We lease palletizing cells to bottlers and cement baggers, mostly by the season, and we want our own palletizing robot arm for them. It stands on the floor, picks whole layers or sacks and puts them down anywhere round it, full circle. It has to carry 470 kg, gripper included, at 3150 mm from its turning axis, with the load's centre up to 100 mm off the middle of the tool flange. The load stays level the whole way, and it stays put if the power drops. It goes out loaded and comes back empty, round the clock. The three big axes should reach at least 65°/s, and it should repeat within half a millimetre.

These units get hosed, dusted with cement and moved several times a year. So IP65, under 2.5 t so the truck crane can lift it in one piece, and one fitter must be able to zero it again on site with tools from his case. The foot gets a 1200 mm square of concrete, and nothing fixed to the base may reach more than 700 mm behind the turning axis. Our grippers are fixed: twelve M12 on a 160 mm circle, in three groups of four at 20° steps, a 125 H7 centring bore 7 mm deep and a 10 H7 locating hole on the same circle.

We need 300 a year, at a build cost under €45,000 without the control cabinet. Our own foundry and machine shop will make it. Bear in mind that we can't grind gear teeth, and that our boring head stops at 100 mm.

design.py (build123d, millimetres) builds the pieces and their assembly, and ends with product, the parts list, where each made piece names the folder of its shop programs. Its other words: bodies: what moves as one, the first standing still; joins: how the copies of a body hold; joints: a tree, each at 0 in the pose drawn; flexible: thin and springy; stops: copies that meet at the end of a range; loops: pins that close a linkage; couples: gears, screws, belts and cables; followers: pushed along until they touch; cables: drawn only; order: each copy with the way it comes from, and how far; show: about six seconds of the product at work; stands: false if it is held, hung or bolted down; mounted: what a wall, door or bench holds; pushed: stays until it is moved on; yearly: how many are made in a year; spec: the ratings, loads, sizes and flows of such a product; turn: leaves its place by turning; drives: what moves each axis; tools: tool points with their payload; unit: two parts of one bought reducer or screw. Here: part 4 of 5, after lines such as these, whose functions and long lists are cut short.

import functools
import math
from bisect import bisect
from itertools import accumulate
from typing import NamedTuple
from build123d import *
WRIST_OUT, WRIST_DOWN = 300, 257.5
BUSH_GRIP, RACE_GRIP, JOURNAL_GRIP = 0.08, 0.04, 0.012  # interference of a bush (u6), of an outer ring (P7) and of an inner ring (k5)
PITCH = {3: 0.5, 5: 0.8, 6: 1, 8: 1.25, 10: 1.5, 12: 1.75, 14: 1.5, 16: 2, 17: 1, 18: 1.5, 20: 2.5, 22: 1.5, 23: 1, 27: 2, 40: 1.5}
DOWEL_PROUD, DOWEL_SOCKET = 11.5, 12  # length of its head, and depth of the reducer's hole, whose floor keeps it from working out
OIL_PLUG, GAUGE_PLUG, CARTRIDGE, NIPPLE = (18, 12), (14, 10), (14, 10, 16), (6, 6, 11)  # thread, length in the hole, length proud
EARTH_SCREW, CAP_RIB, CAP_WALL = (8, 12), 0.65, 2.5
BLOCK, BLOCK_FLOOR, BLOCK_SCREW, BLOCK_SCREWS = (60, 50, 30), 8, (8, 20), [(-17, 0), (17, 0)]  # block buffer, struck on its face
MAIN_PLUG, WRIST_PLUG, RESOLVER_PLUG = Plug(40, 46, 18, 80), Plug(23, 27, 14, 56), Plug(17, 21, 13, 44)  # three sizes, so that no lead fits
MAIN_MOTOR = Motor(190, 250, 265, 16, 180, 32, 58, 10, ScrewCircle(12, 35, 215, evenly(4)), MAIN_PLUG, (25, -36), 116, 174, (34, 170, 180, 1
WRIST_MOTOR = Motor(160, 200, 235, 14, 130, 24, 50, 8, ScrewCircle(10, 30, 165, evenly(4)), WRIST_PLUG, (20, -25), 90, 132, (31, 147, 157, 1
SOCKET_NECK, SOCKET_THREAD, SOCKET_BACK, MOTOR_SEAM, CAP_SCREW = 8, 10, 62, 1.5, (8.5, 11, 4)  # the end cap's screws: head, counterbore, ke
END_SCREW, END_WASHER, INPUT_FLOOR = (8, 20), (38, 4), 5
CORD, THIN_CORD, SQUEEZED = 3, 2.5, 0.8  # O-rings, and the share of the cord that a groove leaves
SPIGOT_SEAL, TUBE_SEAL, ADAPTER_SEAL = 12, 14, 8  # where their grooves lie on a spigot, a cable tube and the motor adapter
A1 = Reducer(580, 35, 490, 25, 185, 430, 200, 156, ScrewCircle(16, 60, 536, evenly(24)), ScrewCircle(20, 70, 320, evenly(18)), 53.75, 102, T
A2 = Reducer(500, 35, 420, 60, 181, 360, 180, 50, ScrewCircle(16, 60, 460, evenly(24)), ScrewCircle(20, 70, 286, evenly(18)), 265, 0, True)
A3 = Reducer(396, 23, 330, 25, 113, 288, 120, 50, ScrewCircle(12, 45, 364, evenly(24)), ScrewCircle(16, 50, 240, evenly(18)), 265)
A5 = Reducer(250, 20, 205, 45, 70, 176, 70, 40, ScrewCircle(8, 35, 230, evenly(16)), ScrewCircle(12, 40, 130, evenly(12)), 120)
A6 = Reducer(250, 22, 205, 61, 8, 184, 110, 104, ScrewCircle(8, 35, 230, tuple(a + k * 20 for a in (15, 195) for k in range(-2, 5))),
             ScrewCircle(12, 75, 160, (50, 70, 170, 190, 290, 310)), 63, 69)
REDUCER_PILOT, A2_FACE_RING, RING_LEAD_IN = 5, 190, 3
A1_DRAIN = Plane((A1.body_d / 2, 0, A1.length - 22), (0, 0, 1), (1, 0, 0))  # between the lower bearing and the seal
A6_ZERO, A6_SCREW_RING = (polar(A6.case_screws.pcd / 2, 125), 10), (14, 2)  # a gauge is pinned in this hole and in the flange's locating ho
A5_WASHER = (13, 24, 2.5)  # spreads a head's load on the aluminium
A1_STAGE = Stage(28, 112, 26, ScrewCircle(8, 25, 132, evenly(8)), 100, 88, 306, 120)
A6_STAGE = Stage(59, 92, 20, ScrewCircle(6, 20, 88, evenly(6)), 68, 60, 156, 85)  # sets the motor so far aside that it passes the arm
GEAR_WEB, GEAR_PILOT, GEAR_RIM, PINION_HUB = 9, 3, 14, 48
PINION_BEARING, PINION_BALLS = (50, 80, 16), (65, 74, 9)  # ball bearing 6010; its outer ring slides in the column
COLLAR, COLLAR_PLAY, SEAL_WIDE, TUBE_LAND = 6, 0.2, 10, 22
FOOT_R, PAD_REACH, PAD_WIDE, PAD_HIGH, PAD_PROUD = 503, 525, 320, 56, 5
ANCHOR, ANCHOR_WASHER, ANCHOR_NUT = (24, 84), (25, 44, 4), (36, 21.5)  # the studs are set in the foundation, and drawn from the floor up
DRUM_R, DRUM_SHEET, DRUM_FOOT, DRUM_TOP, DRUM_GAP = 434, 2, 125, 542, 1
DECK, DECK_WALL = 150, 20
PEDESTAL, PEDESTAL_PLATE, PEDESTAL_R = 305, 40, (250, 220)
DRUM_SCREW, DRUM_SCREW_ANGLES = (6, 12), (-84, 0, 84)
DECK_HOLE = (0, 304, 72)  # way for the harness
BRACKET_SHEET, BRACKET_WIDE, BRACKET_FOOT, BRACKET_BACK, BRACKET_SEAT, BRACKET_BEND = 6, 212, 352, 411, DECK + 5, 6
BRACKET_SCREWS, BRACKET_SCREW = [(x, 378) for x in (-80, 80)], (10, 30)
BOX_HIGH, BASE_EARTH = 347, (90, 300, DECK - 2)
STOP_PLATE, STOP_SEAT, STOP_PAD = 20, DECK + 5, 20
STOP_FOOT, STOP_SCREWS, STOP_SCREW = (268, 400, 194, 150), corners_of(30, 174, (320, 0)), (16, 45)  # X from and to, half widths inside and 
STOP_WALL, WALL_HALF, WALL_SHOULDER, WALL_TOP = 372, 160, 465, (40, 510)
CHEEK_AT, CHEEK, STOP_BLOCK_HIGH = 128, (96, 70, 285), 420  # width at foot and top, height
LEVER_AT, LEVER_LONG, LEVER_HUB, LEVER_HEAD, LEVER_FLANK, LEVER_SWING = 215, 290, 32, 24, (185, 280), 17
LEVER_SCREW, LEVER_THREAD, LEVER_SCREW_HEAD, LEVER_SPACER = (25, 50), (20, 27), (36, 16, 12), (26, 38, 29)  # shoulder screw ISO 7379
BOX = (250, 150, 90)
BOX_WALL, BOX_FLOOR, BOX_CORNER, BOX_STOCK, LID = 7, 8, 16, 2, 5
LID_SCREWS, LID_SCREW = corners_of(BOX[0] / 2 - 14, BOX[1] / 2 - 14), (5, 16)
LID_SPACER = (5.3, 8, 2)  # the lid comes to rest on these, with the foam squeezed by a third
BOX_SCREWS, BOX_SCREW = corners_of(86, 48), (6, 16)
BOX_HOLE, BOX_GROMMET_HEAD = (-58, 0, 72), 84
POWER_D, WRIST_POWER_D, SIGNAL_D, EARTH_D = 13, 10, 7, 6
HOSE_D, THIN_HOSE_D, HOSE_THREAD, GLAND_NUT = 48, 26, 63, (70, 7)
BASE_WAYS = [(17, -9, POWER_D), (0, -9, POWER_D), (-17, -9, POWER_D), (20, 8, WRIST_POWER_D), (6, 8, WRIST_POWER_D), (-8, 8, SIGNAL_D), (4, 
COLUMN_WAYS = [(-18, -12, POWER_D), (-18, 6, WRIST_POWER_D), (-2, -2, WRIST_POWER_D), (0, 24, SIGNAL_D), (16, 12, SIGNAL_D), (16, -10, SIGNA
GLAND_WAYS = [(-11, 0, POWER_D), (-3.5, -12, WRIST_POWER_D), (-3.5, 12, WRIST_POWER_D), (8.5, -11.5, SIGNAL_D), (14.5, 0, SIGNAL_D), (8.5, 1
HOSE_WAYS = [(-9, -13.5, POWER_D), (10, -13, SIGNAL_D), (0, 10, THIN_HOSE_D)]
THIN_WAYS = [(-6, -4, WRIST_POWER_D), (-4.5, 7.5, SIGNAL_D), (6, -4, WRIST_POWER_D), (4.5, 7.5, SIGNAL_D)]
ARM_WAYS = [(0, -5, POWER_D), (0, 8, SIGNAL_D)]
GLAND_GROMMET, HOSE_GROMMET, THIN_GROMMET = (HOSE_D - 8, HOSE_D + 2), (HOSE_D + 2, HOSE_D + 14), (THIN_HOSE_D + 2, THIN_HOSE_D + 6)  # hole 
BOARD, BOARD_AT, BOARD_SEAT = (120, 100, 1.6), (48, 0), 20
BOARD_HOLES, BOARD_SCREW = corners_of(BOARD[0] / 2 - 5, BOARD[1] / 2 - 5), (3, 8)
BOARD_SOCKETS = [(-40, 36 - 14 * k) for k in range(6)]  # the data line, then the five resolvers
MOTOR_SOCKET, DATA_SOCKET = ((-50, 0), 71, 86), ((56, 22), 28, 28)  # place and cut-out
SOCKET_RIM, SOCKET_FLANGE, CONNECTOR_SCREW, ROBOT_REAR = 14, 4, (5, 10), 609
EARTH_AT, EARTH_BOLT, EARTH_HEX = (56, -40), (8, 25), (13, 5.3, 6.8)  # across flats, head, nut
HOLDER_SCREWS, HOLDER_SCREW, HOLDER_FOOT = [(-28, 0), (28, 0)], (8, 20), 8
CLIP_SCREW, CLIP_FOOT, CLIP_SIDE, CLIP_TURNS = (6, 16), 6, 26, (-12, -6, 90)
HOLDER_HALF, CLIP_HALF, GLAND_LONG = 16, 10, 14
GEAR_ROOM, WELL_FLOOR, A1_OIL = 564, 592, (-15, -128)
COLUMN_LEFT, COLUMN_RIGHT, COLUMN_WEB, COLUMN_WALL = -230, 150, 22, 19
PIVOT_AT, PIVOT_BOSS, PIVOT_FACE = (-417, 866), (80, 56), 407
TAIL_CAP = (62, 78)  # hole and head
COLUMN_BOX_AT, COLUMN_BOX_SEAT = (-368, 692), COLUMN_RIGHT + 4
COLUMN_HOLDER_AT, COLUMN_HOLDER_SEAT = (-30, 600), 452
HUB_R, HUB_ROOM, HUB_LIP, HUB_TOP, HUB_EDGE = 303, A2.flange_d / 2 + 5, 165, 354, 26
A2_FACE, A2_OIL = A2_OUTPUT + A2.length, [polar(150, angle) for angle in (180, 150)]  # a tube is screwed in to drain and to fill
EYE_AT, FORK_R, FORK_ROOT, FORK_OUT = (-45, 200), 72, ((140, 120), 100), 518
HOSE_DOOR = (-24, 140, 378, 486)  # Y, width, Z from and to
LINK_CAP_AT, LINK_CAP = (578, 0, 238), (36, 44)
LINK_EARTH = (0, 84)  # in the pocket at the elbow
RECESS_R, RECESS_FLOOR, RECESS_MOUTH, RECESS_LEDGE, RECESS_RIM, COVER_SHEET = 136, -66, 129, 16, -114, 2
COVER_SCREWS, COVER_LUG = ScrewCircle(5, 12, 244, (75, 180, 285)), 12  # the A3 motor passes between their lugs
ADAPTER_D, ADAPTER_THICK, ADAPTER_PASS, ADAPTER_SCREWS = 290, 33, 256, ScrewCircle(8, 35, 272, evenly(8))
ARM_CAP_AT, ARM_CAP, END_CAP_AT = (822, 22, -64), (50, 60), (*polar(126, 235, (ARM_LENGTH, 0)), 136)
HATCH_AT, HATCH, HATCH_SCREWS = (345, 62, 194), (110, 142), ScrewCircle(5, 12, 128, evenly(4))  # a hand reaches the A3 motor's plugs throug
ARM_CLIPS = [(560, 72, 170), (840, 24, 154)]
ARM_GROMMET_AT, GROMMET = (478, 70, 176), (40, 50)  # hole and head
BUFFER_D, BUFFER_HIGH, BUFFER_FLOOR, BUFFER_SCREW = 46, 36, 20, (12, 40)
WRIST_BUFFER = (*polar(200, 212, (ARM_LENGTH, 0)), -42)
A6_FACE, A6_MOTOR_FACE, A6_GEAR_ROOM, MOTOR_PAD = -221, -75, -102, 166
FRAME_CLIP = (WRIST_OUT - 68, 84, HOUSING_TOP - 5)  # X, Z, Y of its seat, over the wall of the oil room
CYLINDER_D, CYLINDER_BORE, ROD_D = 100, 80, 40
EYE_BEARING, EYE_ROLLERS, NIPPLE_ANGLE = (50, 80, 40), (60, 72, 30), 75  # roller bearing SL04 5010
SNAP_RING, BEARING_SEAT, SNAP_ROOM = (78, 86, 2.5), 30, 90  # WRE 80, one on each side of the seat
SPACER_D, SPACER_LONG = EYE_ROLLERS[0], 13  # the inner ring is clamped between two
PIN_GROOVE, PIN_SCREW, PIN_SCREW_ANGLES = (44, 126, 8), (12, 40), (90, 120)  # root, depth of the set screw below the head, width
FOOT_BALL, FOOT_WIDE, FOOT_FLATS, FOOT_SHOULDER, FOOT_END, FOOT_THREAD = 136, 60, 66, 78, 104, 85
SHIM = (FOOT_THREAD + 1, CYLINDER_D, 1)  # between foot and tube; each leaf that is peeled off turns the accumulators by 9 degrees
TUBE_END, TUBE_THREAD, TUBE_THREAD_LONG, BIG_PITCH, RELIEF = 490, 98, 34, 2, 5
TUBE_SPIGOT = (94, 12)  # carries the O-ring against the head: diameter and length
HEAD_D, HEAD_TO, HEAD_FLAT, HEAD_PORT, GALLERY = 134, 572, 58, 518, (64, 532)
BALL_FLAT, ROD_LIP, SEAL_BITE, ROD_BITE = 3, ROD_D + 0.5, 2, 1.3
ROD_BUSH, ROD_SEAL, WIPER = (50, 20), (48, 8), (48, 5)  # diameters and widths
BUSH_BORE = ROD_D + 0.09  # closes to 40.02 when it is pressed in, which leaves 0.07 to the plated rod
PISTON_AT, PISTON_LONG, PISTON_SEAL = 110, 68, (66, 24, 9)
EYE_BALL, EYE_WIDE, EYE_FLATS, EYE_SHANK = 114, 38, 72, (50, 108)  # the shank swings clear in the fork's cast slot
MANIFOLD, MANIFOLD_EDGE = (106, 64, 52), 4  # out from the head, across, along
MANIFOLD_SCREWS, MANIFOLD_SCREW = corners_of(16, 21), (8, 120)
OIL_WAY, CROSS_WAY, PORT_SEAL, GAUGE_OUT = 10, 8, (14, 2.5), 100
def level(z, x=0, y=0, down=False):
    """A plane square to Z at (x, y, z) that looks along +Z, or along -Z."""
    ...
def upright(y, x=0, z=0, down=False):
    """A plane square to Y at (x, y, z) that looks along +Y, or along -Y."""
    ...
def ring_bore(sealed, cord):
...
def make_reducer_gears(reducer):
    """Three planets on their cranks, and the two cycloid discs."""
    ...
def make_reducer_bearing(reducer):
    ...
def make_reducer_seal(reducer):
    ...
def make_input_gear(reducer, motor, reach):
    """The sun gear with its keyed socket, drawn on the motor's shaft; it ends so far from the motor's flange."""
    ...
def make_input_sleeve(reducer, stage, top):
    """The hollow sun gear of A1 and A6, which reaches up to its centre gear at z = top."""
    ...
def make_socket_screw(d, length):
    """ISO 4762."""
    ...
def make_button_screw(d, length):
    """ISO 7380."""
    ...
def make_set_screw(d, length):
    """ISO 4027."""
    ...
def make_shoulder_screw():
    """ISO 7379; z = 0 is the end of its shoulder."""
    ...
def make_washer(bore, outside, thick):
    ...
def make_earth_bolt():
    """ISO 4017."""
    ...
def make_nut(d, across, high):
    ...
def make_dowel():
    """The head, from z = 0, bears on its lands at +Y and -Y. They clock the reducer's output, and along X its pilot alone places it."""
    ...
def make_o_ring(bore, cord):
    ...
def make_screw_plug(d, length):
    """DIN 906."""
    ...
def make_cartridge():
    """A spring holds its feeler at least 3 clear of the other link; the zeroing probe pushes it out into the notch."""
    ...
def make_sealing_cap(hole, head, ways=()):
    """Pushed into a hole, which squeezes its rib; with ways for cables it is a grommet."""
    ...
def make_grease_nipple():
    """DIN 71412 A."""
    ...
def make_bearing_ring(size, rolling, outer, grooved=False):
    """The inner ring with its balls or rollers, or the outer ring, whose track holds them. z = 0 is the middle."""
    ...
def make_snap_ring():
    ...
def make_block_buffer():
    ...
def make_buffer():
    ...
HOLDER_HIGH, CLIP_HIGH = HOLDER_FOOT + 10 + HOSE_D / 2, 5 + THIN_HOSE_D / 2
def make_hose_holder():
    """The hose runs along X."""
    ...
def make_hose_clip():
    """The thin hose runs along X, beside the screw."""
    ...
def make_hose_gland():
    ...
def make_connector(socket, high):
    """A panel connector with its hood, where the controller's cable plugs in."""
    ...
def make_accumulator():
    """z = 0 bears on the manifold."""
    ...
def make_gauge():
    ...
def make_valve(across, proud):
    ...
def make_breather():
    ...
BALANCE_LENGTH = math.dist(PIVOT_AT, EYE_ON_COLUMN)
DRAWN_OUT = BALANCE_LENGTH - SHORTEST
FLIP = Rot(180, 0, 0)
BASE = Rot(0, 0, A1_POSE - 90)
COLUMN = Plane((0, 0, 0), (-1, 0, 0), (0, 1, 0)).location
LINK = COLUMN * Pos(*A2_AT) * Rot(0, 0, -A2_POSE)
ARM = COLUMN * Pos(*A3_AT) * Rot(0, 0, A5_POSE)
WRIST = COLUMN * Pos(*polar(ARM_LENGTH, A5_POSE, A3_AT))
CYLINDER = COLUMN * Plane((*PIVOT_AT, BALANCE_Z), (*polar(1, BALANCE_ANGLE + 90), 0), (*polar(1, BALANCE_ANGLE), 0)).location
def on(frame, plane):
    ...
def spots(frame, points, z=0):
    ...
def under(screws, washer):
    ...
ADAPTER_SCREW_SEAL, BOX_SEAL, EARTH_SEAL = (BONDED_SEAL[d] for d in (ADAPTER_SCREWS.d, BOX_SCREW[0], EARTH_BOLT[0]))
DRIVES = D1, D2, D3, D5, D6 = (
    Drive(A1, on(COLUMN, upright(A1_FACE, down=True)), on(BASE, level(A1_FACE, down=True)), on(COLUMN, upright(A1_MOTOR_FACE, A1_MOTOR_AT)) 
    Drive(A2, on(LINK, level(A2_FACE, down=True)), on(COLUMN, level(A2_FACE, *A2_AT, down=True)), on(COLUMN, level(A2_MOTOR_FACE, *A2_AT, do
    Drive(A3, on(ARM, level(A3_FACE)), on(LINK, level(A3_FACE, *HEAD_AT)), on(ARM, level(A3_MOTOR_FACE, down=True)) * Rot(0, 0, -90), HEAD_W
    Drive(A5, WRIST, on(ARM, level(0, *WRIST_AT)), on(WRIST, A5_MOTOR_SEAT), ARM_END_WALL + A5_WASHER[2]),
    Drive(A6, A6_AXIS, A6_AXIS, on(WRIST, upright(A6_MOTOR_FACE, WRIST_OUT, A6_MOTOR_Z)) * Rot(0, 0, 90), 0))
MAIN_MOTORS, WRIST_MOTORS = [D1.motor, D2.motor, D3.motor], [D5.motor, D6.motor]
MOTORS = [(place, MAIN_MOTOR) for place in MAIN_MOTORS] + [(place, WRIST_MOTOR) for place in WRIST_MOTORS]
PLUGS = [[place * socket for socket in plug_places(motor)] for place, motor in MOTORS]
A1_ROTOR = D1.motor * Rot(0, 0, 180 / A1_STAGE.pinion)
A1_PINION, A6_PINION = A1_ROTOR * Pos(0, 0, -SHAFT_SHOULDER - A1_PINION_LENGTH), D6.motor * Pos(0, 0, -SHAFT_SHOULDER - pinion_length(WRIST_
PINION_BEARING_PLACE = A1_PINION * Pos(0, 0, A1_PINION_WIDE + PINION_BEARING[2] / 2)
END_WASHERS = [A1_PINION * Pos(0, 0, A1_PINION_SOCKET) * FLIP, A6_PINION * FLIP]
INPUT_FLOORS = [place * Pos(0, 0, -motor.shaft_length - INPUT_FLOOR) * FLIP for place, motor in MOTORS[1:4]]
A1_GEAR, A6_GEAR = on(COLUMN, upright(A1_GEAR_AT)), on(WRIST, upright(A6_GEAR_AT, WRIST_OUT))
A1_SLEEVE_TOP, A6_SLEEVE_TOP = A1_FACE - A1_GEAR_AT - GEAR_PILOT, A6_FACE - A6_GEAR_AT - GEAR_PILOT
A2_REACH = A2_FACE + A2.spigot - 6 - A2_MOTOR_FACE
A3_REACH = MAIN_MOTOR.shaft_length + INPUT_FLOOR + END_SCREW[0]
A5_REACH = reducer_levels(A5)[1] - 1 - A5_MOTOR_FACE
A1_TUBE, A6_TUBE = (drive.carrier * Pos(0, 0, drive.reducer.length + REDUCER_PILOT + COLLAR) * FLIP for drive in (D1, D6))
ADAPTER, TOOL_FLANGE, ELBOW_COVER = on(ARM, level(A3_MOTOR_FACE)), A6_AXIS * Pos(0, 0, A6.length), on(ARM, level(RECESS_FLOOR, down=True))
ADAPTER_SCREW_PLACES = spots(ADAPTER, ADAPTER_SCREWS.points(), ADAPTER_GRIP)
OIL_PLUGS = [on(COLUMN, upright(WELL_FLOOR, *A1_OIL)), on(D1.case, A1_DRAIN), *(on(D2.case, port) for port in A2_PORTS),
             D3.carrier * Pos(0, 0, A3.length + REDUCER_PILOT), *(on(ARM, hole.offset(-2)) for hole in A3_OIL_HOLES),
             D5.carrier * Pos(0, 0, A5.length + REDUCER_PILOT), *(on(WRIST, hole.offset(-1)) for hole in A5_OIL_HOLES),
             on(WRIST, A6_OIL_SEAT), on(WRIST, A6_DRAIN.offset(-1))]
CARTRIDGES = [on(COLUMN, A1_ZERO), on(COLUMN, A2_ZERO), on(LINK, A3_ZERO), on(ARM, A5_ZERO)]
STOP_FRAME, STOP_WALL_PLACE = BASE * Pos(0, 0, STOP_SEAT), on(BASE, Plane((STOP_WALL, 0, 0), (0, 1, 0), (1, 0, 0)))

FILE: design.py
LEVER, LEVER_PIVOT = STOP_WALL_PLACE * Pos(0, LEVER_AT, LEVER_X - STOP_WALL) * Rot(0, 0, -LEVER_SWING), STOP_WALL_PLACE * Pos(0, LEVER_AT) * FLIP
BLOCKS = [*(on(BASE, Plane((STOP_BLOCK_AT[0], side * CHEEK_AT, STOP_BLOCK_HIGH), (0, 0, 1), (0, -side, 0))) for side in (1, -1)),
          *(on(COLUMN, at) for at in A2_FLANKS), *(on(ARM, at) for at in (*A3_FLANKS, A5_FLANK))]
BUFFER, HATCH_COVER = on(ARM, face_at(WRIST_BUFFER, True)), on(ARM, face_at(HATCH_AT))
TAIL_CAP_PLACE, SMALL_CAPS = on(COLUMN, level(COLUMN_LEFT, *PIVOT_AT, down=True)), [on(LINK, face_at(LINK_CAP_AT, True)), on(ARM, face_at(END_CAP_AT))]
CAPS, GROMMET_PLACE = [*(on(LINK, level(HUB_TOP, *at)) for at in A2_OIL), on(ARM, face_at(ARM_CAP_AT, True))], on(ARM, face_at(ARM_GROMMET_AT))
HOLDERS = [on(COLUMN, level(COLUMN_HOLDER_SEAT, *COLUMN_HOLDER_AT)), on(ARM, ARM_HOLDER)]
CLIPS = [*(on(ARM, face_at(place)) * Rot(0, 0, angle) for place, angle in zip(ARM_CLIPS, CLIP_TURNS)), on(WRIST, upright(FRAME_CLIP[2], *FRAME_CLIP[:2])) * Rot(0, 0, CLIP_TURNS[2])]
HOSE_END, THIN_END = (on(place, Plane(at, (0, 1, 0), (1, 0, 0))) for place, at in ((HOLDERS[1], (HOLDER_HALF, 0, HOLDER_HIGH)), (CLIPS[2], (CLIP_HALF, CLIP_SIDE, CLIP_HIGH))))
DRUM_SCREW_PLACES = [on(BASE, at.offset(DRUM_SHEET)) for at in DRUM_SCREWS]

BOXES = BASE_BOX, COLUMN_BOX = on(BASE, BOX_ON_BASE), on(COLUMN, level(COLUMN_BOX_SEAT, *COLUMN_BOX_AT))
SOCKET_PLATE, HOSE_PLATE = (box * Pos(0, 0, BOX[2] + LID_SPACER[2]) for box in BOXES)
MOTOR_CONNECTOR, DATA_CONNECTOR = spots(SOCKET_PLATE, [MOTOR_SOCKET[0], DATA_SOCKET[0]], LID)
CONNECTOR_HIGH = ROBOT_REAR - BRACKET_BACK - BOX[2] - LID_SPACER[2] - LID
EARTH_NUTS = [plate * Pos(*EARTH_AT, LID) for plate in (SOCKET_PLATE, HOSE_PLATE)]
EARTH_HEADS = [nut * Pos(0, 0, -LID - EARTH_SEAL[2]) * FLIP for nut in EARTH_NUTS]
EARTH_SCREWS = [on(BASE, face_at(BASE_EARTH)), on(LINK, level(POCKET_FLOOR, *HEAD_AT)) * Pos(*LINK_EARTH)]
BOX_SCREW_PLACES = [spot for box in BOXES for spot in spots(box, BOX_SCREWS, BOX_FLOOR + BOX_SEAL[2])]
BOX_GROMMETS = [box * Pos(*BOX_HOLE[:2], BOX_FLOOR) for box in BOXES]
GLAND = HOSE_PLATE * Pos(*BOX_HOLE[:2], LID)
GLAND_INSERT, BOARD_PLACE = GLAND * Pos(0, 0, -GLAND_LONG) * FLIP, COLUMN_BOX * Pos(*BOARD_AT, BOARD_SEAT)

PISTON, EYE = CYLINDER * Pos(0, 0, PISTON_AT + DRAWN_OUT), CYLINDER * Pos(0, 0, BALANCE_LENGTH)
ROD_EYE = EYE * Rot(0, 180, 0)
EYE_BEARINGS, NIPPLES = [on(end, upright(0)) for end in (CYLINDER, EYE)], [on(CYLINDER, nipple_seat(FOOT_BALL)), on(ROD_EYE, nipple_seat(EYE_BALL))]
PINS, PIN_SCREWS = [on(COLUMN, level(PIVOT_HEAD, *PIVOT_AT)), on(LINK, level(FORK_OUT, *EYE_AT))], [on(COLUMN, PIVOT_SCREW), on(LINK, FORK_SCREW)]
SNAP_RINGS = [place * side * Pos(0, 0, BEARING_SEAT / 2) for place in EYE_BEARINGS for side in (Location(), FLIP)]
SPACERS = [on(COLUMN, level(PIVOT_FACE, *PIVOT_AT)), PINS[0] * Pos(0, 0, -SPACER_LONG), on(LINK, level(PIVOT_FACE, *EYE_AT))]
BREATHER = on(CYLINDER, BREATHER_PORT)
MANIFOLDS = [on(CYLINDER, flat) for flat in HEAD_FLATS]
GAUGE, SAFETY_VALVE, FILLING_VALVE, PORT_PLUG = (on(MANIFOLDS[k], SIDE_PORTS[side]) for k, side in ((0, 1), (1, 0), (0, 0), (1, 1)))

if __name__ == "__main__":
    main_housing, main_stator, main_rotor, main_brake, main_resolver, main_bearing = (
        make(MAIN_MOTOR) for make in (make_motor_housing, make_motor_stator, make_motor_rotor, make_motor_brake, make_motor_resolver, make_motor_bearing))
    wrist_housing, wrist_stator, wrist_rotor, wrist_brake, wrist_resolver, wrist_bearing = (
        make(WRIST_MOTOR) for make in (make_motor_housing, make_motor_stator, make_motor_rotor, make_motor_brake, make_motor_resolver, make_motor_bearing))
    box, gasket, manifold, pin, end_washer = make_terminal_box(), make_box_gasket(), make_manifold(), make_balance_pin(), make_end_washer()
    cheek, spacer = make_stop_cheek(), make_bearing_spacer()
    assembly = Compound(children=[
        BASE * make_base_frame(),  # Base frame-1
        BASE * make_drum_front(),  # Drum front-1
        BASE * make_drum_rear(),  # Drum rear-1
        *[place * make_button_screw(*DRUM_SCREW) for place in DRUM_SCREW_PLACES],  # Drum screw
        *[place * make_washer(*ANCHOR_WASHER) for place in spots(BASE, ANCHORS, PAD_HIGH)],  # Anchor washer
        *[place * make_ring(0, ANCHOR[0], 0, ANCHOR[1]) for place in spots(BASE, ANCHORS)],  # Anchor stud
        *[place * make_nut(ANCHOR[0], *ANCHOR_NUT) for place in spots(BASE, ANCHORS, PAD_HIGH + ANCHOR_WASHER[2])],  # Anchor nut
        COLUMN * make_column(),  # Rotating column-1
        STOP_FRAME * make_stop_foot(),  # Stop foot-1
        STOP_WALL_PLACE * make_stop_wall(),  # Stop wall-1
        *[on(BASE, upright(y, down=True)) * cheek for y in (CHEEK_AT + STOP_PLATE, -CHEEK_AT)],  # Stop cheek
        *[place * make_socket_screw(*STOP_SCREW) for place in spots(STOP_FRAME, STOP_SCREWS, STOP_PLATE)],  # Stop screw
        LEVER * make_stop_lever(),  # Stop lever-1
        LEVER_PIVOT * make_washer(*LEVER_SPACER),  # Lever spacer-1
        LEVER_PIVOT * make_shoulder_screw(),  # Lever screw-1
        on(COLUMN, STOP_PIN_SEAT) * make_stop_pin(),  # Stop pin-1
        LINK * make_link_arm(),  # Link arm-1
        ARM * make_arm(),  # Arm-1
        WRIST * make_swing_frame(),  # Swing frame-1
        TOOL_FLANGE * make_tool_flange(),  # Tool flange-1
        ELBOW_COVER * make_elbow_cover(),  # Elbow cover-1
        *[place * make_button_screw(*COVER_SCREWS[:2]) for place in spots(ELBOW_COVER, COVER_SCREWS.points(), COVER_SHEET)],  # Cover screw
        HATCH_COVER * make_hatch_cover(),  # Hatch cover-1
        *[place * make_button_screw(*HATCH_SCREWS[:2]) for place in spots(HATCH_COVER, HATCH_SCREWS.points(), COVER_SHEET)],  # Hatch screw

        *[place * main_housing for place in MAIN_MOTORS],  # Main motor housing
        *[place * main_stator for place in MAIN_MOTORS],  # Main motor stator
        *[place * main_rotor for place in (A1_ROTOR, *MAIN_MOTORS[1:])],  # Main motor rotor
        *[place * main_brake for place in MAIN_MOTORS],  # Main motor brake
        *[place * main_resolver for place in MAIN_MOTORS],  # Main motor resolver
        *[place * seat_at * main_bearing for place in MAIN_MOTORS for seat_at in motor_bearings(MAIN_MOTOR)],  # Main motor bearing
        *[place * Pos(0, 0, 0.3 * CORD) * make_o_ring(MAIN_MOTOR.pilot + 2, CORD) for place in MAIN_MOTORS],  # Main motor O-ring
        *[spot * make_socket_screw(*MAIN_MOTOR.screws[:2]) for place in MAIN_MOTORS for spot in spots(place, MAIN_MOTOR.screws.points(), MAIN_MOTOR.flange)],  # Main motor screw
        *[place * wrist_housing for place in WRIST_MOTORS],  # Wrist motor housing
        *[place * wrist_stator for place in WRIST_MOTORS],  # Wrist motor stator
        *[place * wrist_rotor for place in WRIST_MOTORS],  # Wrist motor rotor
        *[place * wrist_brake for place in WRIST_MOTORS],  # Wrist motor brake
        *[place * wrist_resolver for place in WRIST_MOTORS],  # Wrist motor resolver
        *[place * seat_at * wrist_bearing for place in WRIST_MOTORS for seat_at in motor_bearings(WRIST_MOTOR)],  # Wrist motor bearing
        *[place * Pos(0, 0, 0.3 * CORD) * make_o_ring(WRIST_MOTOR.pilot + 2, CORD) for place in WRIST_MOTORS],  # Wrist motor O-ring
        *[spot * make_socket_screw(*WRIST_MOTOR.screws[:2]) for place in WRIST_MOTORS for spot in spots(place, WRIST_MOTOR.screws.points(), WRIST_MOTOR.flange)],  # Wrist motor screw
        *[power * make_plug(MAIN_PLUG) for power, _ in PLUGS[:3]],  # Motor plug
        *[power * make_plug(WRIST_PLUG) for power, _ in PLUGS[3:]],  # Wrist plug
        *[signal * make_plug(RESOLVER_PLUG) for _, signal in PLUGS],  # Resolver plug
        *[place * end_washer for place in END_WASHERS],  # End washer
        *[place * make_socket_screw(*END_SCREW) for place in [washer * Pos(0, 0, END_WASHER[1]) for washer in END_WASHERS] + INPUT_FLOORS],  # End screw
        ADAPTER * make_motor_adapter(),  # Motor adapter-1
        ADAPTER * Pos(0, 0, ADAPTER_SEAL) * make_o_ring(ring_bore(ADAPTER_D, CORD), CORD),  # Adapter O-ring-1
        *[place * make_socket_screw(*ADAPTER_SCREWS[:2]) for place in ADAPTER_SCREW_PLACES],  # Adapter screw
        *[place * make_washer(*ADAPTER_SCREW_SEAL) for place in under(ADAPTER_SCREW_PLACES, ADAPTER_SCREW_SEAL) + under(EARTH_HEADS, EARTH_SEAL)],  # Bonded seal M8

        D1.case * make_reducer_case(A1),  # A1 reducer case-1
        D1.carrier * make_reducer_carrier(A1, D1.wall),  # A1 reducer carrier-1
        D1.carrier * make_reducer_gears(A1),  # A1 reducer gears-1
        D1.case * make_input_sleeve(A1, A1_STAGE, A1_SLEEVE_TOP),  # A1 reducer input-1
        *[place * make_reducer_bearing(A1) for place in D1.bearings()],  # A1 reducer bearing
        D1.case * make_reducer_seal(A1),  # A1 reducer seal-1
        D1.case * Pos(0, 0, -SPIGOT_SEAL) * make_o_ring(spigot_ring(A1), CORD),  # A1 O-ring-1
        *[place * make_socket_screw(*A1.case_screws[:2]) for place in D1.case_screws()],  # A1 case screw
        *[place * make_socket_screw(*A1.output_screws[:2]) for place in D1.output_screws()],  # A1 output screw
        A1_PINION * make_a1_pinion(),  # A1 pinion-1
        PINION_BEARING_PLACE * make_bearing_ring(PINION_BEARING, PINION_BALLS, False),  # Pinion bearing inner ring-1
        PINION_BEARING_PLACE * make_bearing_ring(PINION_BEARING, PINION_BALLS, True),  # Pinion bearing outer ring-1
        A1_GEAR * make_a1_centre_gear(),  # A1 centre gear-1
        *[place * make_socket_screw(*A1_STAGE.screws[:2]) for place in spots(A1_GEAR, A1_STAGE.screws.points(), GEAR_PILOT + GEAR_WEB)],  # A1 gear screw
        A1_TUBE * make_a1_cable_tube(),  # A1 cable tube-1
        A1_TUBE * Pos(0, 0, TUBE_SEAL) * make_o_ring(ring_bore(A1.hollow, THIN_CORD), THIN_CORD),  # A1 tube O-ring-1
        on(COLUMN, upright(GEAR_ROOM + 2)) * make_ring(A1_STAGE.tube_d, A1_STAGE.seal_d, 0, SEAL_WIDE),  # A1 tube seal-1

        D2.case * make_reducer_case(A2),  # A2 reducer case-1
        D2.carrier * make_reducer_carrier(A2, D2.wall),  # A2 reducer carrier-1
        D2.carrier * make_reducer_gears(A2),  # A2 reducer gears-1
        D2.motor * make_input_gear(A2, MAIN_MOTOR, A2_REACH),  # A2 reducer input-1
        *[place * make_reducer_bearing(A2) for place in D2.bearings()],  # A2 reducer bearing
        D2.case * make_reducer_seal(A2),  # A2 reducer seal-1
        D2.case * Pos(0, 0, -SPIGOT_SEAL) * make_o_ring(spigot_ring(A2), CORD),  # A2 O-ring-1
        D2.carrier * Pos(0, 0, A2.length - 0.3 * CORD) * make_o_ring(A2_FACE_RING, CORD),  # A2 face O-ring-1
        *[place * make_socket_screw(*A2.case_screws[:2]) for place in D2.case_screws()],  # A2 case screw
        *[place * make_socket_screw(*A2.output_screws[:2]) for place in D2.output_screws()],  # A2 output screw

        D3.case * make_reducer_case(A3),  # A3 reducer case-1
        D3.carrier * make_reducer_carrier(A3, D3.wall),  # A3 reducer carrier-1
        D3.carrier * make_reducer_gears(A3),  # A3 reducer gears-1
        D3.motor * make_input_gear(A3, MAIN_MOTOR, A3_REACH),  # A3 reducer input-1
        *[place * make_reducer_bearing(A3) for place in D3.bearings()],  # A3 reducer bearing
        D3.case * make_reducer_seal(A3),  # A3 reducer seal-1
        D3.case * Pos(0, 0, -SPIGOT_SEAL) * make_o_ring(spigot_ring(A3), CORD),  # A3 O-ring-1
        *[place * make_socket_screw(*A3.case_screws[:2]) for place in D3.case_screws()],  # A3 case screw
        *[place * make_socket_screw(*A3.output_screws[:2]) for place in D3.output_screws()],  # A3 output screw

        D5.case * make_reducer_case(A5),  # A5 reducer case-1
        D5.carrier * make_reducer_carrier(A5, D5.wall),  # A5 reducer carrier-1
        D5.carrier * make_reducer_gears(A5),  # A5 reducer gears-1
        D5.motor * make_input_gear(A5, WRIST_MOTOR, A5_REACH),  # A5 reducer input-1
        *[place * make_reducer_bearing(A5) for place in D5.bearings()],  # A5 reducer bearing
        D5.case * make_reducer_seal(A5),  # A5 reducer seal-1
        D5.case * Pos(0, 0, -SPIGOT_SEAL) * make_o_ring(spigot_ring(A5), CORD),  # A5 O-ring-1
        *[place * make_socket_screw(*A5.case_screws[:2]) for place in D5.case_screws()],  # A5 case screw
        *[place * make_socket_screw(*A5.output_screws[:2]) for place in D5.output_screws()],  # A5 output screw
        *[place * make_washer(*A5_WASHER) for place in under(D5.output_screws(), A5_WASHER)],  # A5 output washer

        D6.case * make_reducer_case(A6),  # A6 reducer case-1
        D6.carrier * make_reducer_carrier(A6, D6.wall),  # A6 reducer carrier-1
        D6.carrier * make_reducer_gears(A6),  # A6 reducer gears-1
        D6.case * make_input_sleeve(A6, A6_STAGE, A6_SLEEVE_TOP),  # A6 reducer input-1
        *[place * make_reducer_bearing(A6) for place in D6.bearings()],  # A6 reducer bearing
        D6.case * make_reducer_seal(A6),  # A6 reducer seal-1
        D6.case * Pos(0, 0, -SPIGOT_SEAL) * make_o_ring(spigot_ring(A6), CORD),  # A6 O-ring-1
        *[place * make_socket_screw(*A6.case_screws[:2]) for place in D6.case_screws()],  # A6 case screw
        *[place * make_socket_screw(*A6.output_screws[:2]) for place in D6.output_screws()],  # A6 output screw
        *[place * make_o_ring(*A6_SCREW_RING) for place in spots(TOOL_FLANGE, A6.output_screws.points(), 0.3 * A6_SCREW_RING[1])],  # Flange O-ring
        A6_PINION * make_a6_pinion(),  # A6 pinion-1
        A6_GEAR * make_a6_centre_gear(),  # A6 centre gear-1
        *[place * make_socket_screw(*A6_STAGE.screws[:2]) for place in spots(A6_GEAR, A6_STAGE.screws.points(), GEAR_PILOT + GEAR_WEB)],  # A6 gear screw
        A6_TUBE * make_a6_cable_tube(),  # A6 cable tube-1
        A6_TUBE * Pos(0, 0, TUBE_SEAL) * make_o_ring(ring_bore(A6.hollow, THIN_CORD), THIN_CORD),  # A6 tube O-ring-1
        on(WRIST, upright(A6_GEAR_ROOM, WRIST_OUT)) * make_ring(A6_STAGE.tube_d, A6_STAGE.seal_d, 0, SEAL_WIDE),  # A6 tube seal-1

        *[drive.carrier * Pos(*dowel_point(drive.reducer), drive.reducer.length - DOWEL_PROUD) * make_dowel() for drive in DRIVES],  # Dowel
        *[place * make_screw_plug(*OIL_PLUG) for place in OIL_PLUGS],  # Oil plug
        *[place * make_cartridge() for place in CARTRIDGES],  # Zeroing cartridge
        *[place * make_block_buffer() for place in BLOCKS],  # Block buffer
        *[spot * make_socket_screw(*BLOCK_SCREW) for place in BLOCKS for spot in spots(place, BLOCK_SCREWS, BLOCK_FLOOR)],  # Block screw
        BUFFER * make_buffer(),  # Buffer-1
        BUFFER * Pos(0, 0, BUFFER_FLOOR) * make_socket_screw(*BUFFER_SCREW),  # Buffer screw-1
        TAIL_CAP_PLACE * make_sealing_cap(*TAIL_CAP),  # Large cap-1
        *[place * make_sealing_cap(*ARM_CAP) for place in CAPS],  # Cap
        *[place * make_sealing_cap(*LINK_CAP) for place in SMALL_CAPS],  # Small cap

        CYLINDER * make_cylinder_foot(),  # Cylinder foot-1
        BREATHER * make_breather(),  # Breather-1
        CYLINDER * Pos(0, 0, FOOT_NECK) * make_washer(*SHIM),  # Shim-1

        CYLINDER * make_cylinder_tube(),  # Cylinder tube-1
        CYLINDER * make_cylinder_head(),  # Cylinder head-1
        CYLINDER * Pos(0, 0, HEAD_SEAL) * make_o_ring(ring_bore(TUBE_SPIGOT[0], THIN_CORD), THIN_CORD),  # Head O-ring-1
        CYLINDER * Pos(0, 0, GALLERY[1]) * make_ring(BUSH_BORE, ROD_BUSH[0] + BUSH_GRIP, 0, ROD_BUSH[1]),  # Rod bush-1
        CYLINDER * Pos(0, 0, GALLERY[1] + ROD_BUSH[1]) * make_ring(ROD_D - ROD_BITE, ROD_SEAL[0], 1, ROD_SEAL[1]),  # Rod seal-1
        CYLINDER * Pos(0, 0, HEAD_TO - WIPER[1]) * make_ring(ROD_D - ROD_BITE, WIPER[0], 0, WIPER[1]),  # Wiper-1
        PISTON * make_piston(),  # Piston-1
        PISTON * Pos(0, 0, PISTON_SEAL[1]) * make_ring(PISTON_SEAL[0], CYLINDER_BORE + SEAL_BITE, 0.5, PISTON_SEAL[2] - 0.5),  # Piston seal-1
        CYLINDER * Pos(0, 0, ROD_FROM + DRAWN_OUT) * make_piston_rod(),  # Piston rod-1
        ROD_EYE * make_rod_eye(),  # Rod eye-1
        *[place * make_bearing_ring(EYE_BEARING, EYE_ROLLERS, False) for place in EYE_BEARINGS],  # Eye bearing inner ring
        *[place * make_bearing_ring(EYE_BEARING, EYE_ROLLERS, True, True) for place in EYE_BEARINGS],  # Eye bearing outer ring
        *[place * make_snap_ring() for place in SNAP_RINGS],  # Snap ring
        *[place * spacer for place in SPACERS],  # Bearing spacer
        PINS[1] * Pos(0, 0, -SLEEVE_LONG) * make_fork_sleeve(),  # Fork sleeve-1
        *[place * make_grease_nipple() for place in NIPPLES],  # Grease nipple
        *[place * pin for place in PINS],  # Balance pin
        *[place * make_set_screw(*PIN_SCREW) for place in PIN_SCREWS],  # Pin set screw
        *[place * manifold for place in MANIFOLDS],  # Manifold
        *[place * Pos(0, 0, 0.3 * PORT_SEAL[1]) * make_o_ring(*PORT_SEAL) for place in MANIFOLDS],  # Port O-ring
        *[spot * make_socket_screw(*MANIFOLD_SCREW) for place in MANIFOLDS for spot in spots(place, MANIFOLD_SCREWS, MANIFOLD[0])],  # Manifold screw
        *[on(place, ACCUMULATOR_PORT) * make_accumulator() for place in MANIFOLDS],  # Accumulator
        GAUGE * make_gauge(),  # Pressure gauge-1
        SAFETY_VALVE * make_valve(24, 36),  # Safety valve-1
        FILLING_VALVE * make_valve(19, 30),  # Filling valve-1
        PORT_PLUG * make_screw_plug(*GAUGE_PLUG),  # Port plug-1

        BASE * make_box_bracket(),  # Box bracket-1
        *[place * make_socket_screw(*BRACKET_SCREW) for place in spots(BASE, BRACKET_SCREWS, BRACKET_SEAT + BRACKET_SHEET)],  # Bracket screw
        *[place * box for place in BOXES],  # Terminal box
        *[place * make_socket_screw(*BOX_SCREW) for place in BOX_SCREW_PLACES],  # Box screw
        *[place * make_washer(*BOX_SEAL) for place in under(BOX_SCREW_PLACES, BOX_SEAL)],  # Bonded seal M6
        BOX_GROMMETS[0] * make_sealing_cap(BOX_HOLE[2], BOX_GROMMET_HEAD, BASE_WAYS),  # Base grommet-1
        BOX_GROMMETS[1] * make_sealing_cap(BOX_HOLE[2], BOX_GROMMET_HEAD, COLUMN_WAYS),  # Column grommet-1
        *[place * Pos(0, 0, BOX[2]) * gasket for place in BOXES],  # Box gasket
        *[spot * make_washer(*LID_SPACER) for place in BOXES for spot in spots(place, LID_SCREWS, BOX[2])],  # Lid spacer
        SOCKET_PLATE * make_socket_plate(),  # Socket plate-1
        HOSE_PLATE * make_hose_plate(),  # Hose plate-1
        *[spot * make_socket_screw(*LID_SCREW) for place in (SOCKET_PLATE, HOSE_PLATE) for spot in spots(place, LID_SCREWS, LID)],  # Lid screw
        MOTOR_CONNECTOR * make_connector(MOTOR_SOCKET, CONNECTOR_HIGH),  # Motor connector-1
        DATA_CONNECTOR * make_connector(DATA_SOCKET, CONNECTOR_HIGH / 2),  # Data connector-1
        *[place * make_socket_screw(*CONNECTOR_SCREW) for socket in (MOTOR_SOCKET, DATA_SOCKET) for place in spots(SOCKET_PLATE, socket_screws(socket), LID + SOCKET_FLANGE)],  # Connector screw
        *[place * make_earth_bolt() for place in EARTH_HEADS],  # Earth bolt
        *[place * make_nut(EARTH_BOLT[0], *EARTH_HEX[::2]) for place in EARTH_NUTS],  # Earth nut
        *[place * make_socket_screw(*EARTH_SCREW) for place in EARTH_SCREWS],  # Earth screw
        BOARD_PLACE * make_resolver_board(),  # Resolver board-1
        *[place * make_socket_screw(*BOARD_SCREW) for place in spots(BOARD_PLACE, BOARD_HOLES, BOARD[2])],  # Board screw
        GLAND * make_hose_gland(),  # Hose gland-1
        GLAND * Pos(0, 0, -LID) * FLIP * make_nut(HOSE_THREAD, *GLAND_NUT),  # Gland nut-1
        *[place * make_hose_holder() for place in HOLDERS],  # Hose holder
        *[spot * make_socket_screw(*HOLDER_SCREW) for place in HOLDERS for spot in spots(place, HOLDER_SCREWS, HOLDER_FOOT)],  # Holder screw
        *[place * make_hose_clip() for place in CLIPS],  # Hose clip
        *[place * Pos(0, 0, CLIP_FOOT) * make_socket_screw(*CLIP_SCREW) for place in CLIPS],  # Clip screw
        GROMMET_PLACE * make_sealing_cap(*GROMMET, ARM_WAYS),  # Arm grommet-1
        GLAND_INSERT * make_sealing_cap(*GLAND_GROMMET, GLAND_WAYS),  # Gland grommet-1
        HOSE_END * make_sealing_cap(*HOSE_GROMMET, HOSE_WAYS),  # Hose grommet-1
        THIN_END * make_sealing_cap(*THIN_GROMMET, THIN_WAYS),  # Wrist grommet-1
    ])


# ---------------------------------------------------------------- product

ORANGE, BLACK, STEEL = "#f5821f paint", "black paint", "steel"


def point(frame, *local):
    return list((frame * Pos(*local)).position)


def way(frame, *local):
    return list((frame * Pos(*local or (0, 0, 1))).position - frame.position)


def copies(name, count=1, first=1):
    return [f"{name}-{first + k}" for k in range(count)]


def one(*names):
    return [f"{name}-1" for name in names]


def made(folder, material, finish, *threads):
    return {"folder": folder, "material": material, "finish": finish, **({"threads": list(threads)} if threads else {})}


def bought(name, material, finish, grams, *threads):
    return {"bought": name, "material": material, "finish": finish, "grams": grams, **({"threads": list(threads)} if threads else {})}


def standard(norm, d, length, *_):
    return {"bought": f"{norm} M{d}x{length}", "finish": "blackened steel" if norm == "ISO4762" else "zinc steel"}


def thread(male, d, start, end, at=(0, 0), pitch=None, frame=Location()):
    return {"male": male, "d": d, "pitch": pitch or PITCH[d], "from": point(frame, *at, start), "to": point(frame, *at, end)}


def o_ring(bore, cord):
    return {"bought": f"ORING {bore}x{cord}"}


def motor_pieces(kind, motor, name, grams):
    sockets = [thread(True, plug.thread, 0, SOCKET_THREAD, frame=place) for place, plug in zip(plug_places(motor), (motor.plug, RESOLVER_PLUG))]
    shaft_end = thread(False, END_SCREW[0], -motor.shaft_length, END_SCREW[1] - motor.shaft_length)
    parts = (("housing", "aluminium", BLACK, *sockets), ("stator", "copper", "copper"), ("rotor", STEEL, STEEL, shaft_end), ("brake", STEEL, "zinc steel"),
             ("resolver", STEEL, "zinc steel"), ("bearing", STEEL, STEEL))
    return {f"{kind} motor O-ring": o_ring(motor.pilot + 2, CORD), f"{kind} motor screw": standard("ISO4762", *motor.screws),
            **{f"{kind} motor {part}": bought(name, material, finish, weight, *threads) for (part, material, finish, *threads), weight in zip(parts, grams)}}


def reducer_pieces(axis, drive, rating, kilograms, stage=None, sleeve_top=0):
    reducer, face = drive.reducer, drive.reducer.length
    name = f"{'hollow ' * bool(stage)}cycloidal reducer {reducer.ratio}:1, {rating}"
    output = [thread(False, reducer.output_screws.d, face, face - screwed_in(reducer, drive.wall) - 5, at) for at in reducer.output_screws.points() if drive.wall]
    output += [thread(False, OIL_PLUG[0], face + REDUCER_PILOT, face + REDUCER_PILOT - 20)] * (not reducer.capped and not stage)
    case = [thread(False, OIL_PLUG[0], 0, -OIL_PLUG[1], frame=port.location) for port in {"A1": [A1_DRAIN], "A2": A2_PORTS}.get(axis, ())]
    sleeve = [thread(False, stage.screws.d, sleeve_top, sleeve_top + stage.screws.length - GEAR_WEB + 4, at) for at in stage.screws.points()] if stage else []
    parts = (("case", STEEL, STEEL, *case), ("carrier", STEEL, STEEL, *output), ("gears", STEEL, STEEL), ("input", STEEL, STEEL, *sleeve),
             ("bearing", STEEL, STEEL), ("seal", "rubber FKM", "black rubber"))
    return {f"{axis} O-ring": o_ring(spigot_ring(reducer), CORD),
            f"{axis} case screw": standard("ISO4762", *reducer.case_screws), f"{axis} output screw": standard("ISO4762", *reducer.output_screws),
            **{f"{axis} reducer {part}": bought(name, material, finish, round(1000 * kg), *threads) for (part, material, finish, *threads), kg in zip(parts, kilograms)}}


AXES = dict(zip(("A1", "A2", "A3", "A5", "A6"), DRIVES))
MOTOR_OF = dict(zip(AXES, (("Main", 1), ("Main", 2), ("Main", 3), ("Wrist", 1), ("Wrist", 2))))


def of_motor(axis, part, count=1):
    kind, number = MOTOR_OF[axis]
    return copies(f"{kind} motor {part}", count, count * (number - 1) + 1)


def motor_case(axis):
    return [copy for part in ("housing", "stator", "brake", "resolver") for copy in of_motor(axis, part)] + of_motor(axis, "bearing", 2)


def plugs(axis):
    kind, number = MOTOR_OF[axis]
    return [f"{'Motor' if kind == 'Main' else kind} plug-{number}", f"Resolver plug-{list(AXES).index(axis) + 1}"]


def dowel(axis):
    return copies("Dowel", 1, list(AXES).index(axis) + 1)


def case_screws(axis):
    return copies(f"{axis} case screw", len(AXES[axis].reducer.case_screws.angles))


def output_screws(axis):
    return copies(f"{axis} output screw", len(AXES[axis].reducer.output_screws.angles))


def reducer_case(axis):
    return one(f"{axis} reducer case", f"{axis} reducer seal") + copies(f"{axis} reducer bearing", 2)


def reducer_carrier(axis):
    return one(f"{axis} reducer carrier", f"{axis} reducer gears")


def with_motor(axis):
    return motor_case(axis) + of_motor(axis, "O-ring") + of_motor(axis, "screw", 4) + plugs(axis)


def with_case(axis):
    return reducer_case(axis) + one(f"{axis} O-ring") + case_screws(axis)


def with_carrier(axis):
    return reducer_carrier(axis) + output_screws(axis) + dowel(axis)


def hinge(name, parent, child, at, axis, limits=None, pose=0):
    return {"name": name, "type": "hinge", "on": parent, "moves": child, "at": point(at), "axis": axis, **({"range": [end - pose for end in limits]} if limits else {})}


def put(what, frame, travel, *local):
    """A step that comes from the frame's +Z, or from the way given in it."""
    return {"put": [what] if isinstance(what, str) else what, "from": way(frame, *local), "travel": travel}


def put_each(what, frames, travel):
    return [put(copy, frame, travel) for copy, frame in zip(what, frames)]


def group(name, first, *steps):
    return {"group": name, "steps": [{"put": [first] if isinstance(first, str) else first}, *steps]}


def motor_group(axis, *steps):
    place = AXES[axis].motor
    return group(f"{axis} motor", motor_case(axis) + of_motor(axis, "rotor"), put(of_motor(axis, "O-ring"), place * FLIP, 70), *steps)


def motor_in(axis, travel):
    return [put(f"@{axis} motor", AXES[axis].motor, travel), put(of_motor(axis, "screw", 4), AXES[axis].motor, 50)]


def plugs_in(axis):
    """The plugs come from behind the motor; those of A3 through the hatch."""
    (place, motor), off = MOTORS[list(AXES).index(axis)], SOCKET_THREAD + 4
    if axis != "A3":
        return [{"put": plugs(axis), "path": [way(place, 0, off, 0), way(place, 0, 0, 180)]}]
    return [{"put": [copy], "path": [way(ARM, HATCH_AT[0] - motor.square / 2 - plug.high, 0, 0), way(ARM, 0, HATCH_AT[1] - y, 0), way(ARM, 0, 0, HATCH_AT[2] + plug.d)]}
            for copy, plug, y in zip(plugs(axis), (motor.plug, RESOLVER_PLUG), motor.sockets)]


def blocks_in(first, count=2):
    return [step for k in range(first, first + count) for step in (put(f"Block buffer-{k}", BLOCKS[k - 1], 20), put(copies("Block screw", 2, 2 * k - 1), BLOCKS[k - 1], 50))]


def earth_bolt_in(number):
    inside = EARTH_HEADS[number - 1]
    return [put(f"Bonded seal M8-{8 + number}", inside, 10), put(f"Earth bolt-{number}", inside, 40), put(f"Earth nut-{number}", inside * FLIP, 40)]


def eye_bearing_in(number):
    """The first snap ring is the stop for the press."""
    place = EYE_BEARINGS[number - 1]
    return [group(f"eye bearing {number}", [f"Eye bearing {part} ring-{number}" for part in ("inner", "outer")], put(f"Snap ring-{2 * number - 1}", place, 20)),
            put(f"@eye bearing {number}", place, 70), put(f"Snap ring-{2 * number}", place * FLIP, 30)]


def reducer_group(axis, *steps):
    drive = AXES[axis]
    return group(f"{axis} reducer", reducer_case(axis) + reducer_carrier(axis) + one(f"{axis} reducer input") * bool(drive.reducer.hollow),
                 put(f"{axis} O-ring-1", drive.case * FLIP, drive.reducer.spigot), *steps)


def dowel_in(axis):
    """It is pressed into the bare link, with an anvil behind the wall; the ram holds it by its flats, with the lands across the radius."""
    return put(dowel(axis), AXES[axis].carrier * FLIP, 20)


def reducer_in(axis, travel):
    return [put(f"@{axis} reducer", AXES[axis].case, travel), put(case_screws(axis), AXES[axis].case, 70)]


def sun_gear(axis, screw, travel):
    return [put(f"{axis} reducer input-1", AXES[axis].motor * FLIP, 70), put(screw, AXES[axis].motor * FLIP, travel)]


def spur_pinion(axis, pinion, number, travel):
    return [put(copy, AXES[axis].motor * FLIP, travel) for copy in (pinion, f"End washer-{number}", f"End screw-{number}")]


def box_fittings(number):
    first, place = 4 * number + 1, BOXES[number]
    return [put(copies("Bonded seal M6", 4, first), place, 100), put(copies("Box screw", 4, first), place, 120), put(("Base grommet-1", "Column grommet-1")[number], place, 100),
            put(f"Box gasket-{number + 1}", place, 20), put(copies("Lid spacer", 4, first), place, 20)]


def cable(d, *stations, finish="black rubber"):
    """Stations are (body, frame, point, direction), the last two in that frame."""
    return {"d": d, "finish": finish, "through": [[body, point(frame, *at), way(frame, *heading)] for body, frame, at, heading in stations]}


def along(body, frame, *stations):
    return [(body, frame, at, heading) for at, heading in stations]


def reverse(station):
    body, frame, at, heading = station
    return body, frame, at, tuple(-k for k in heading)


def plug_end(body, axis, number):
    """Where a lead enters a motor's power plug (0) or resolver plug (1)."""
    k = list(AXES).index(axis)
    plug = (MOTORS[k][1].plug, RESOLVER_PLUG)[number]
    return body, PLUGS[k][number], (0, plug.length, plug.high), (0, -1, 0)


MAIN_MOTOR_NAME = "AC servomotor 400 V, 8 kW at 3000 rpm, 4500 rpm at most, 40 Nm holding, 130 Nm peak, with shaft seal, 24 V brake of 85 Nm, resolver and temperature sensor"
WRIST_MOTOR_NAME = "AC servomotor 400 V, 3.5 kW at 3000 rpm, 4500 rpm at most, 20 Nm holding, 50 Nm peak, with shaft seal, 24 V brake of 48 Nm, resolver and temperature sensor"
EYE_BEARING_NAME, PINION_BEARING_NAME = "sealed full-complement roller bearing SL04 5010 PP, 50x80x40", "ball bearing 6010-2RS"
DOWN, PITCH_AXIS = [0, 0, -1], [0, -1, 0]
X, Y, Z = (1, 0, 0), (0, 1, 0), (0, 0, 1)
BACK, UNDER, LEFT = (-1, 0, 0), (0, -1, 0), (0, 0, -1)
STROKE = (FOOT_END - PISTON_AT - DRAWN_OUT, TUBE_END - PISTON_AT - PISTON_LONG - DRAWN_OUT)


def through_base_grommet(x, y):
    return along("base", BOX_GROMMETS[0], ((x, y, 6), LEFT), ((x, y, -BOX_FLOOR - BRACKET_SHEET), LEFT))


def up_a1(u, v):
    """Down through the deck and up the hollow A1; u and v are the place in the bundle."""
    deck = DECK_HOLE[1] - v
    return [*along("base", BASE, ((u, deck, DECK + 20), LEFT), ((u, deck, UNDER_DECK - 10), LEFT), ((u, deck - 66, 54 + v), UNDER), ((u, 80, 54 + v), UNDER), ((u, v, 140), Z),
                   ((u, v, PEDESTAL), Z)), ("column", BASE, (u, v, WELL_FLOOR + 30), Z)]


def from_base(way_number, *onward, start=()):
    """A cable from a connector through the base to the column."""
    x, v, d = BASE_WAYS[way_number]
    start = start or along("base", BASE_BOX, ((MOTOR_SOCKET[0][0] + x, v, BOX[2] - 7), LEFT))
    return cable(d, *start, *through_base_grommet(x, v), ("base", BASE, (24 - x, DECK_HOLE[1] - v + 30, BOX_HIGH - 36), (-0.3, -0.7, -0.7)), *up_a1(-x, v), *onward)


def into_box(u, v, *ends):
    """From the well, past the stem of the A1 motor and through the tail, into the resolver box."""
    return [*along("column", COLUMN, ((-70, 740 + v, 92 + u), (-1, 0, 0.3)), ((-200, 740 + v, 92 + u), (-1, 0, -0.3))), *through_tail(u, v, *ends)]


def through_tail(u, v, *ends):
    x, y = COLUMN_BOX_HOLE
    return [*along("column", COLUMN, ((x + u + 70, y + v + 10, 40), BACK), ((x + u, y + v, 110), Z)), *along("column", COLUMN_BOX, ((BOX_HOLE[0] + u, v, -6), Z), ((BOX_HOLE[0] + u, v, BOARD_SEAT + 10), Z), *ends)]


def to_board(socket):
    x, y = BOARD_AT[0] + socket[0], BOARD_AT[1] + socket[1]
    return ((x - 26, y / 2, BOARD_SEAT + 35), (1, y / 50, 0)), ((x, y, BOARD_SEAT + 12), LEFT)


def into_hose(way_number):
    x, y, _ = GLAND_WAYS[way_number]
    return along("column", GLAND_INSERT, ((x, y, 6), LEFT), ((x, y, -GLAND_LONG - 6), LEFT))


def out_of(body, grommet, ways, number):
    x, y, _ = ways[number]
    return along(body, grommet, ((x, y, -12), Z), ((x, y, 8), Z))


def beside_hose(z):
    """From the column's holder through the link arm to its pocket at the elbow, so far from the hose's middle."""
    return [*along("column", COLUMN, ((290, 668, 452 + z), (1, 0.55, -0.2)), ((470, 880, 432 + z), (0.2, 1, 0))),
            *along("link arm", LINK, ((60, HOSE_DOOR[0], 432 + z), X), ((600, 0, 420 + z), X), ((1110, 14, 430 + z / 2), (1, -0.45, 0)))]


EARTH_LEAD, DATA_AT, RESOLVER_AT = "#b5c41e plastic", BOARD_SOCKETS[0], BOARD_SOCKETS[1:]
CABLES = [
    from_base(0, *along("column", COLUMN, ((-70, 700, -92), (-1, 0.2, -0.3)), ((-215, 740, -84), (-0.8, 0.5, 0.3)), ((-280, 880, -30), Y)), plug_end("column", "A1", 0)),
    from_base(1, *along("column", COLUMN, ((10, 930, -44), Y), ((100, 1020, -44), X), ((240, 1020, -44), X), ((320, 940, -62), (0.4, -1, 0)), ((450, 890, -62), X)),
              plug_end("column", "A2", 0)),
    *(from_base(k + 2, *into_box(*COLUMN_WAYS[k][:2]), *into_hose(k)) for k in range(3)),
    from_base(5, *into_box(*COLUMN_WAYS[3][:2], *to_board(DATA_AT)), start=along("base", BASE_BOX, ((*DATA_SOCKET[0], BOX[2] - 7), LEFT), ((0, 22, 50), BACK))),
    cable(EARTH_D, ("base", EARTH_HEADS[0], (0, 0, EARTH_HEX[1]), Z), ("base", BASE_BOX, (0, -40, 48), BACK), *through_base_grommet(*BASE_WAYS[6][:2]),
          ("base", BASE, (70, 345, 250), LEFT), ("base", EARTH_SCREWS[0], (0, 0, EARTH_SCREW[0]), LEFT), finish=EARTH_LEAD),
    cable(EARTH_D, ("base", EARTH_SCREWS[0], (0, 0, EARTH_SCREW[0]), (-1, 0, 1)), ("base", BASE, (40, 322, DECK + 50), BACK), *up_a1(-BASE_WAYS[6][0], BASE_WAYS[6][1]),
          *into_box(*COLUMN_WAYS[6][:2], ((-16, -44, 58), X)), ("column", EARTH_HEADS[1], (0, 0, EARTH_HEX[1]), (1, 0, -1)), finish=EARTH_LEAD),
    cable(EARTH_D, ("column", EARTH_NUTS[1], (0, 0, EARTH_HEX[2]), (1, 0, 1)), ("column", HOLDERS[0], (0, 44, 12), X), *beside_hose(-28),
          ("link arm", EARTH_SCREWS[1], (-50, -30, 22), (1, 0.7, -0.2)), ("link arm", EARTH_SCREWS[1], (0, 0, EARTH_SCREW[0]), (1, 0.4, -0.4)), finish=EARTH_LEAD),
    cable(SIGNAL_D, reverse(plug_end("column", "A1", 1)), *along("column", COLUMN, ((-270, 860, 36), UNDER)), *through_tail(*COLUMN_WAYS[4][:2], *to_board(RESOLVER_AT[0]))),
    cable(SIGNAL_D, reverse(plug_end("column", "A2", 1)), *along("column", COLUMN, ((424, 912, -120), (-1, 0, 0.4)), ((330, 970, -90), Y), ((240, 1040, -44), BACK), ((100, 1040, -44), BACK),
          ((30, 950, 20), UNDER), ((10, 830, 70), UNDER)), *into_box(14, 40)[:2], *through_tail(*COLUMN_WAYS[5][:2], *to_board(RESOLVER_AT[1]))),
    *(cable(SIGNAL_D, *map(reverse, along("column", COLUMN_BOX, *to_board(socket)[::-1])), *into_hose(k + 3)) for k, socket in enumerate(RESOLVER_AT[2:])),
    cable(HOSE_D, ("column", GLAND, (0, 0, 6), Z), ("column", GLAND, (0, 0, 40), Z), *along("column", HOLDERS[0], ((-30, 0, HOLDER_HIGH), X), ((30, 0, HOLDER_HIGH), X)), *beside_hose(0),
          ("link arm", LINK, (1225, -55, 580), (0.15, -0.3, 1)), *along("arm", ARM, ((130, 145, 680), (0.15, 1, -0.6)), ((150, 255, 380), (0, -0.2, -1))),
          *along("arm", HOSE_END, ((0, 0, -46), Z), ((0, 0, -12), Z)), finish="black plastic"),
    *(cable(d, *out_of("arm", HOSE_END, HOSE_WAYS, number), *along("arm", GROMMET_PLACE, ((0, v, 20), LEFT), ((0, v, -20), LEFT)),
            *along("arm", ARM, ((400, 50 + v, 84), BACK), ((200, MAIN_MOTOR.sockets[number], 132), BACK)), plug_end("arm", "A3", number)) for number, (_, v, d) in enumerate(ARM_WAYS)),
    cable(THIN_HOSE_D, *out_of("arm", HOSE_END, HOSE_WAYS, 2), *(("arm", clip, (x, CLIP_SIDE, CLIP_HIGH), X) for clip in CLIPS[:2] for x in (-14, 14)),
          ("wrist", WRIST, (90, -55, 196), (1, -0.2, 0.1)), *along("wrist", THIN_END, ((0, 0, -24), Z), ((0, 0, -12), Z)), finish="black plastic"),
    *(cable(d, *out_of("wrist", THIN_END, THIN_WAYS, number), *along("wrist", WRIST, ((211, v - 52, 4), LEFT), ((204, v - 46, A6_MOTOR_Z - WRIST_MOTOR.sockets[number] + 60), LEFT)),
            plug_end("wrist", "A6", number)) for number, (_, v, d) in enumerate(THIN_WAYS[:2])),
    *(cable(d, *out_of("wrist", THIN_END, THIN_WAYS, number + 2), *along("wrist", WRIST, ((198, v - 46, 4), LEFT), ((192, v - 40, -62), LEFT), ((158, 10, v - 122), (-0.4, 0.9, -0.1)),
            ((90, 110, v - 130), (-0.8, 0.5, -0.1))), plug_end("wrist", "A5", number)) for number, (_, v, d) in enumerate(THIN_WAYS[2:])),
]

product = {
    "name": "Five-axis palletizing robot, 470 kg",
    "yearly": 300,
    # The aluminium castings come from the foundry in temper T6. Socket screws are of class 10.9 and go in with thread locker, which also seals those that pass an oil room.
    # Zeroing: the feelers of four cartridges find their notches at A1 0, A2 -90, A3 90 and A5 0; A6 is set with a gauge between flange and reducer case.
    "pieces": {
        "Base frame": made("base_frame", "ductile iron", ORANGE),
        "Rotating column": made("column", "ductile iron", ORANGE),
        "Link arm": made("link_arm", "ductile iron", ORANGE),
        "Arm": made("arm", "aluminium A356", ORANGE),
        "Swing frame": made("swing_frame", "aluminium A356", ORANGE),
        "Drum front": made("drum_front", "steel DC01", BLACK),
        "Drum rear": made("drum_rear", "steel DC01", BLACK),
        "Elbow cover": made("elbow_cover", "steel DC01", ORANGE),
        "Hatch cover": made("hatch_cover", "steel DC01", ORANGE),
        "Stop foot": made("stop_foot", "structural steel S355", BLACK),
        "Stop wall": made("stop_wall", "structural steel S355", BLACK),
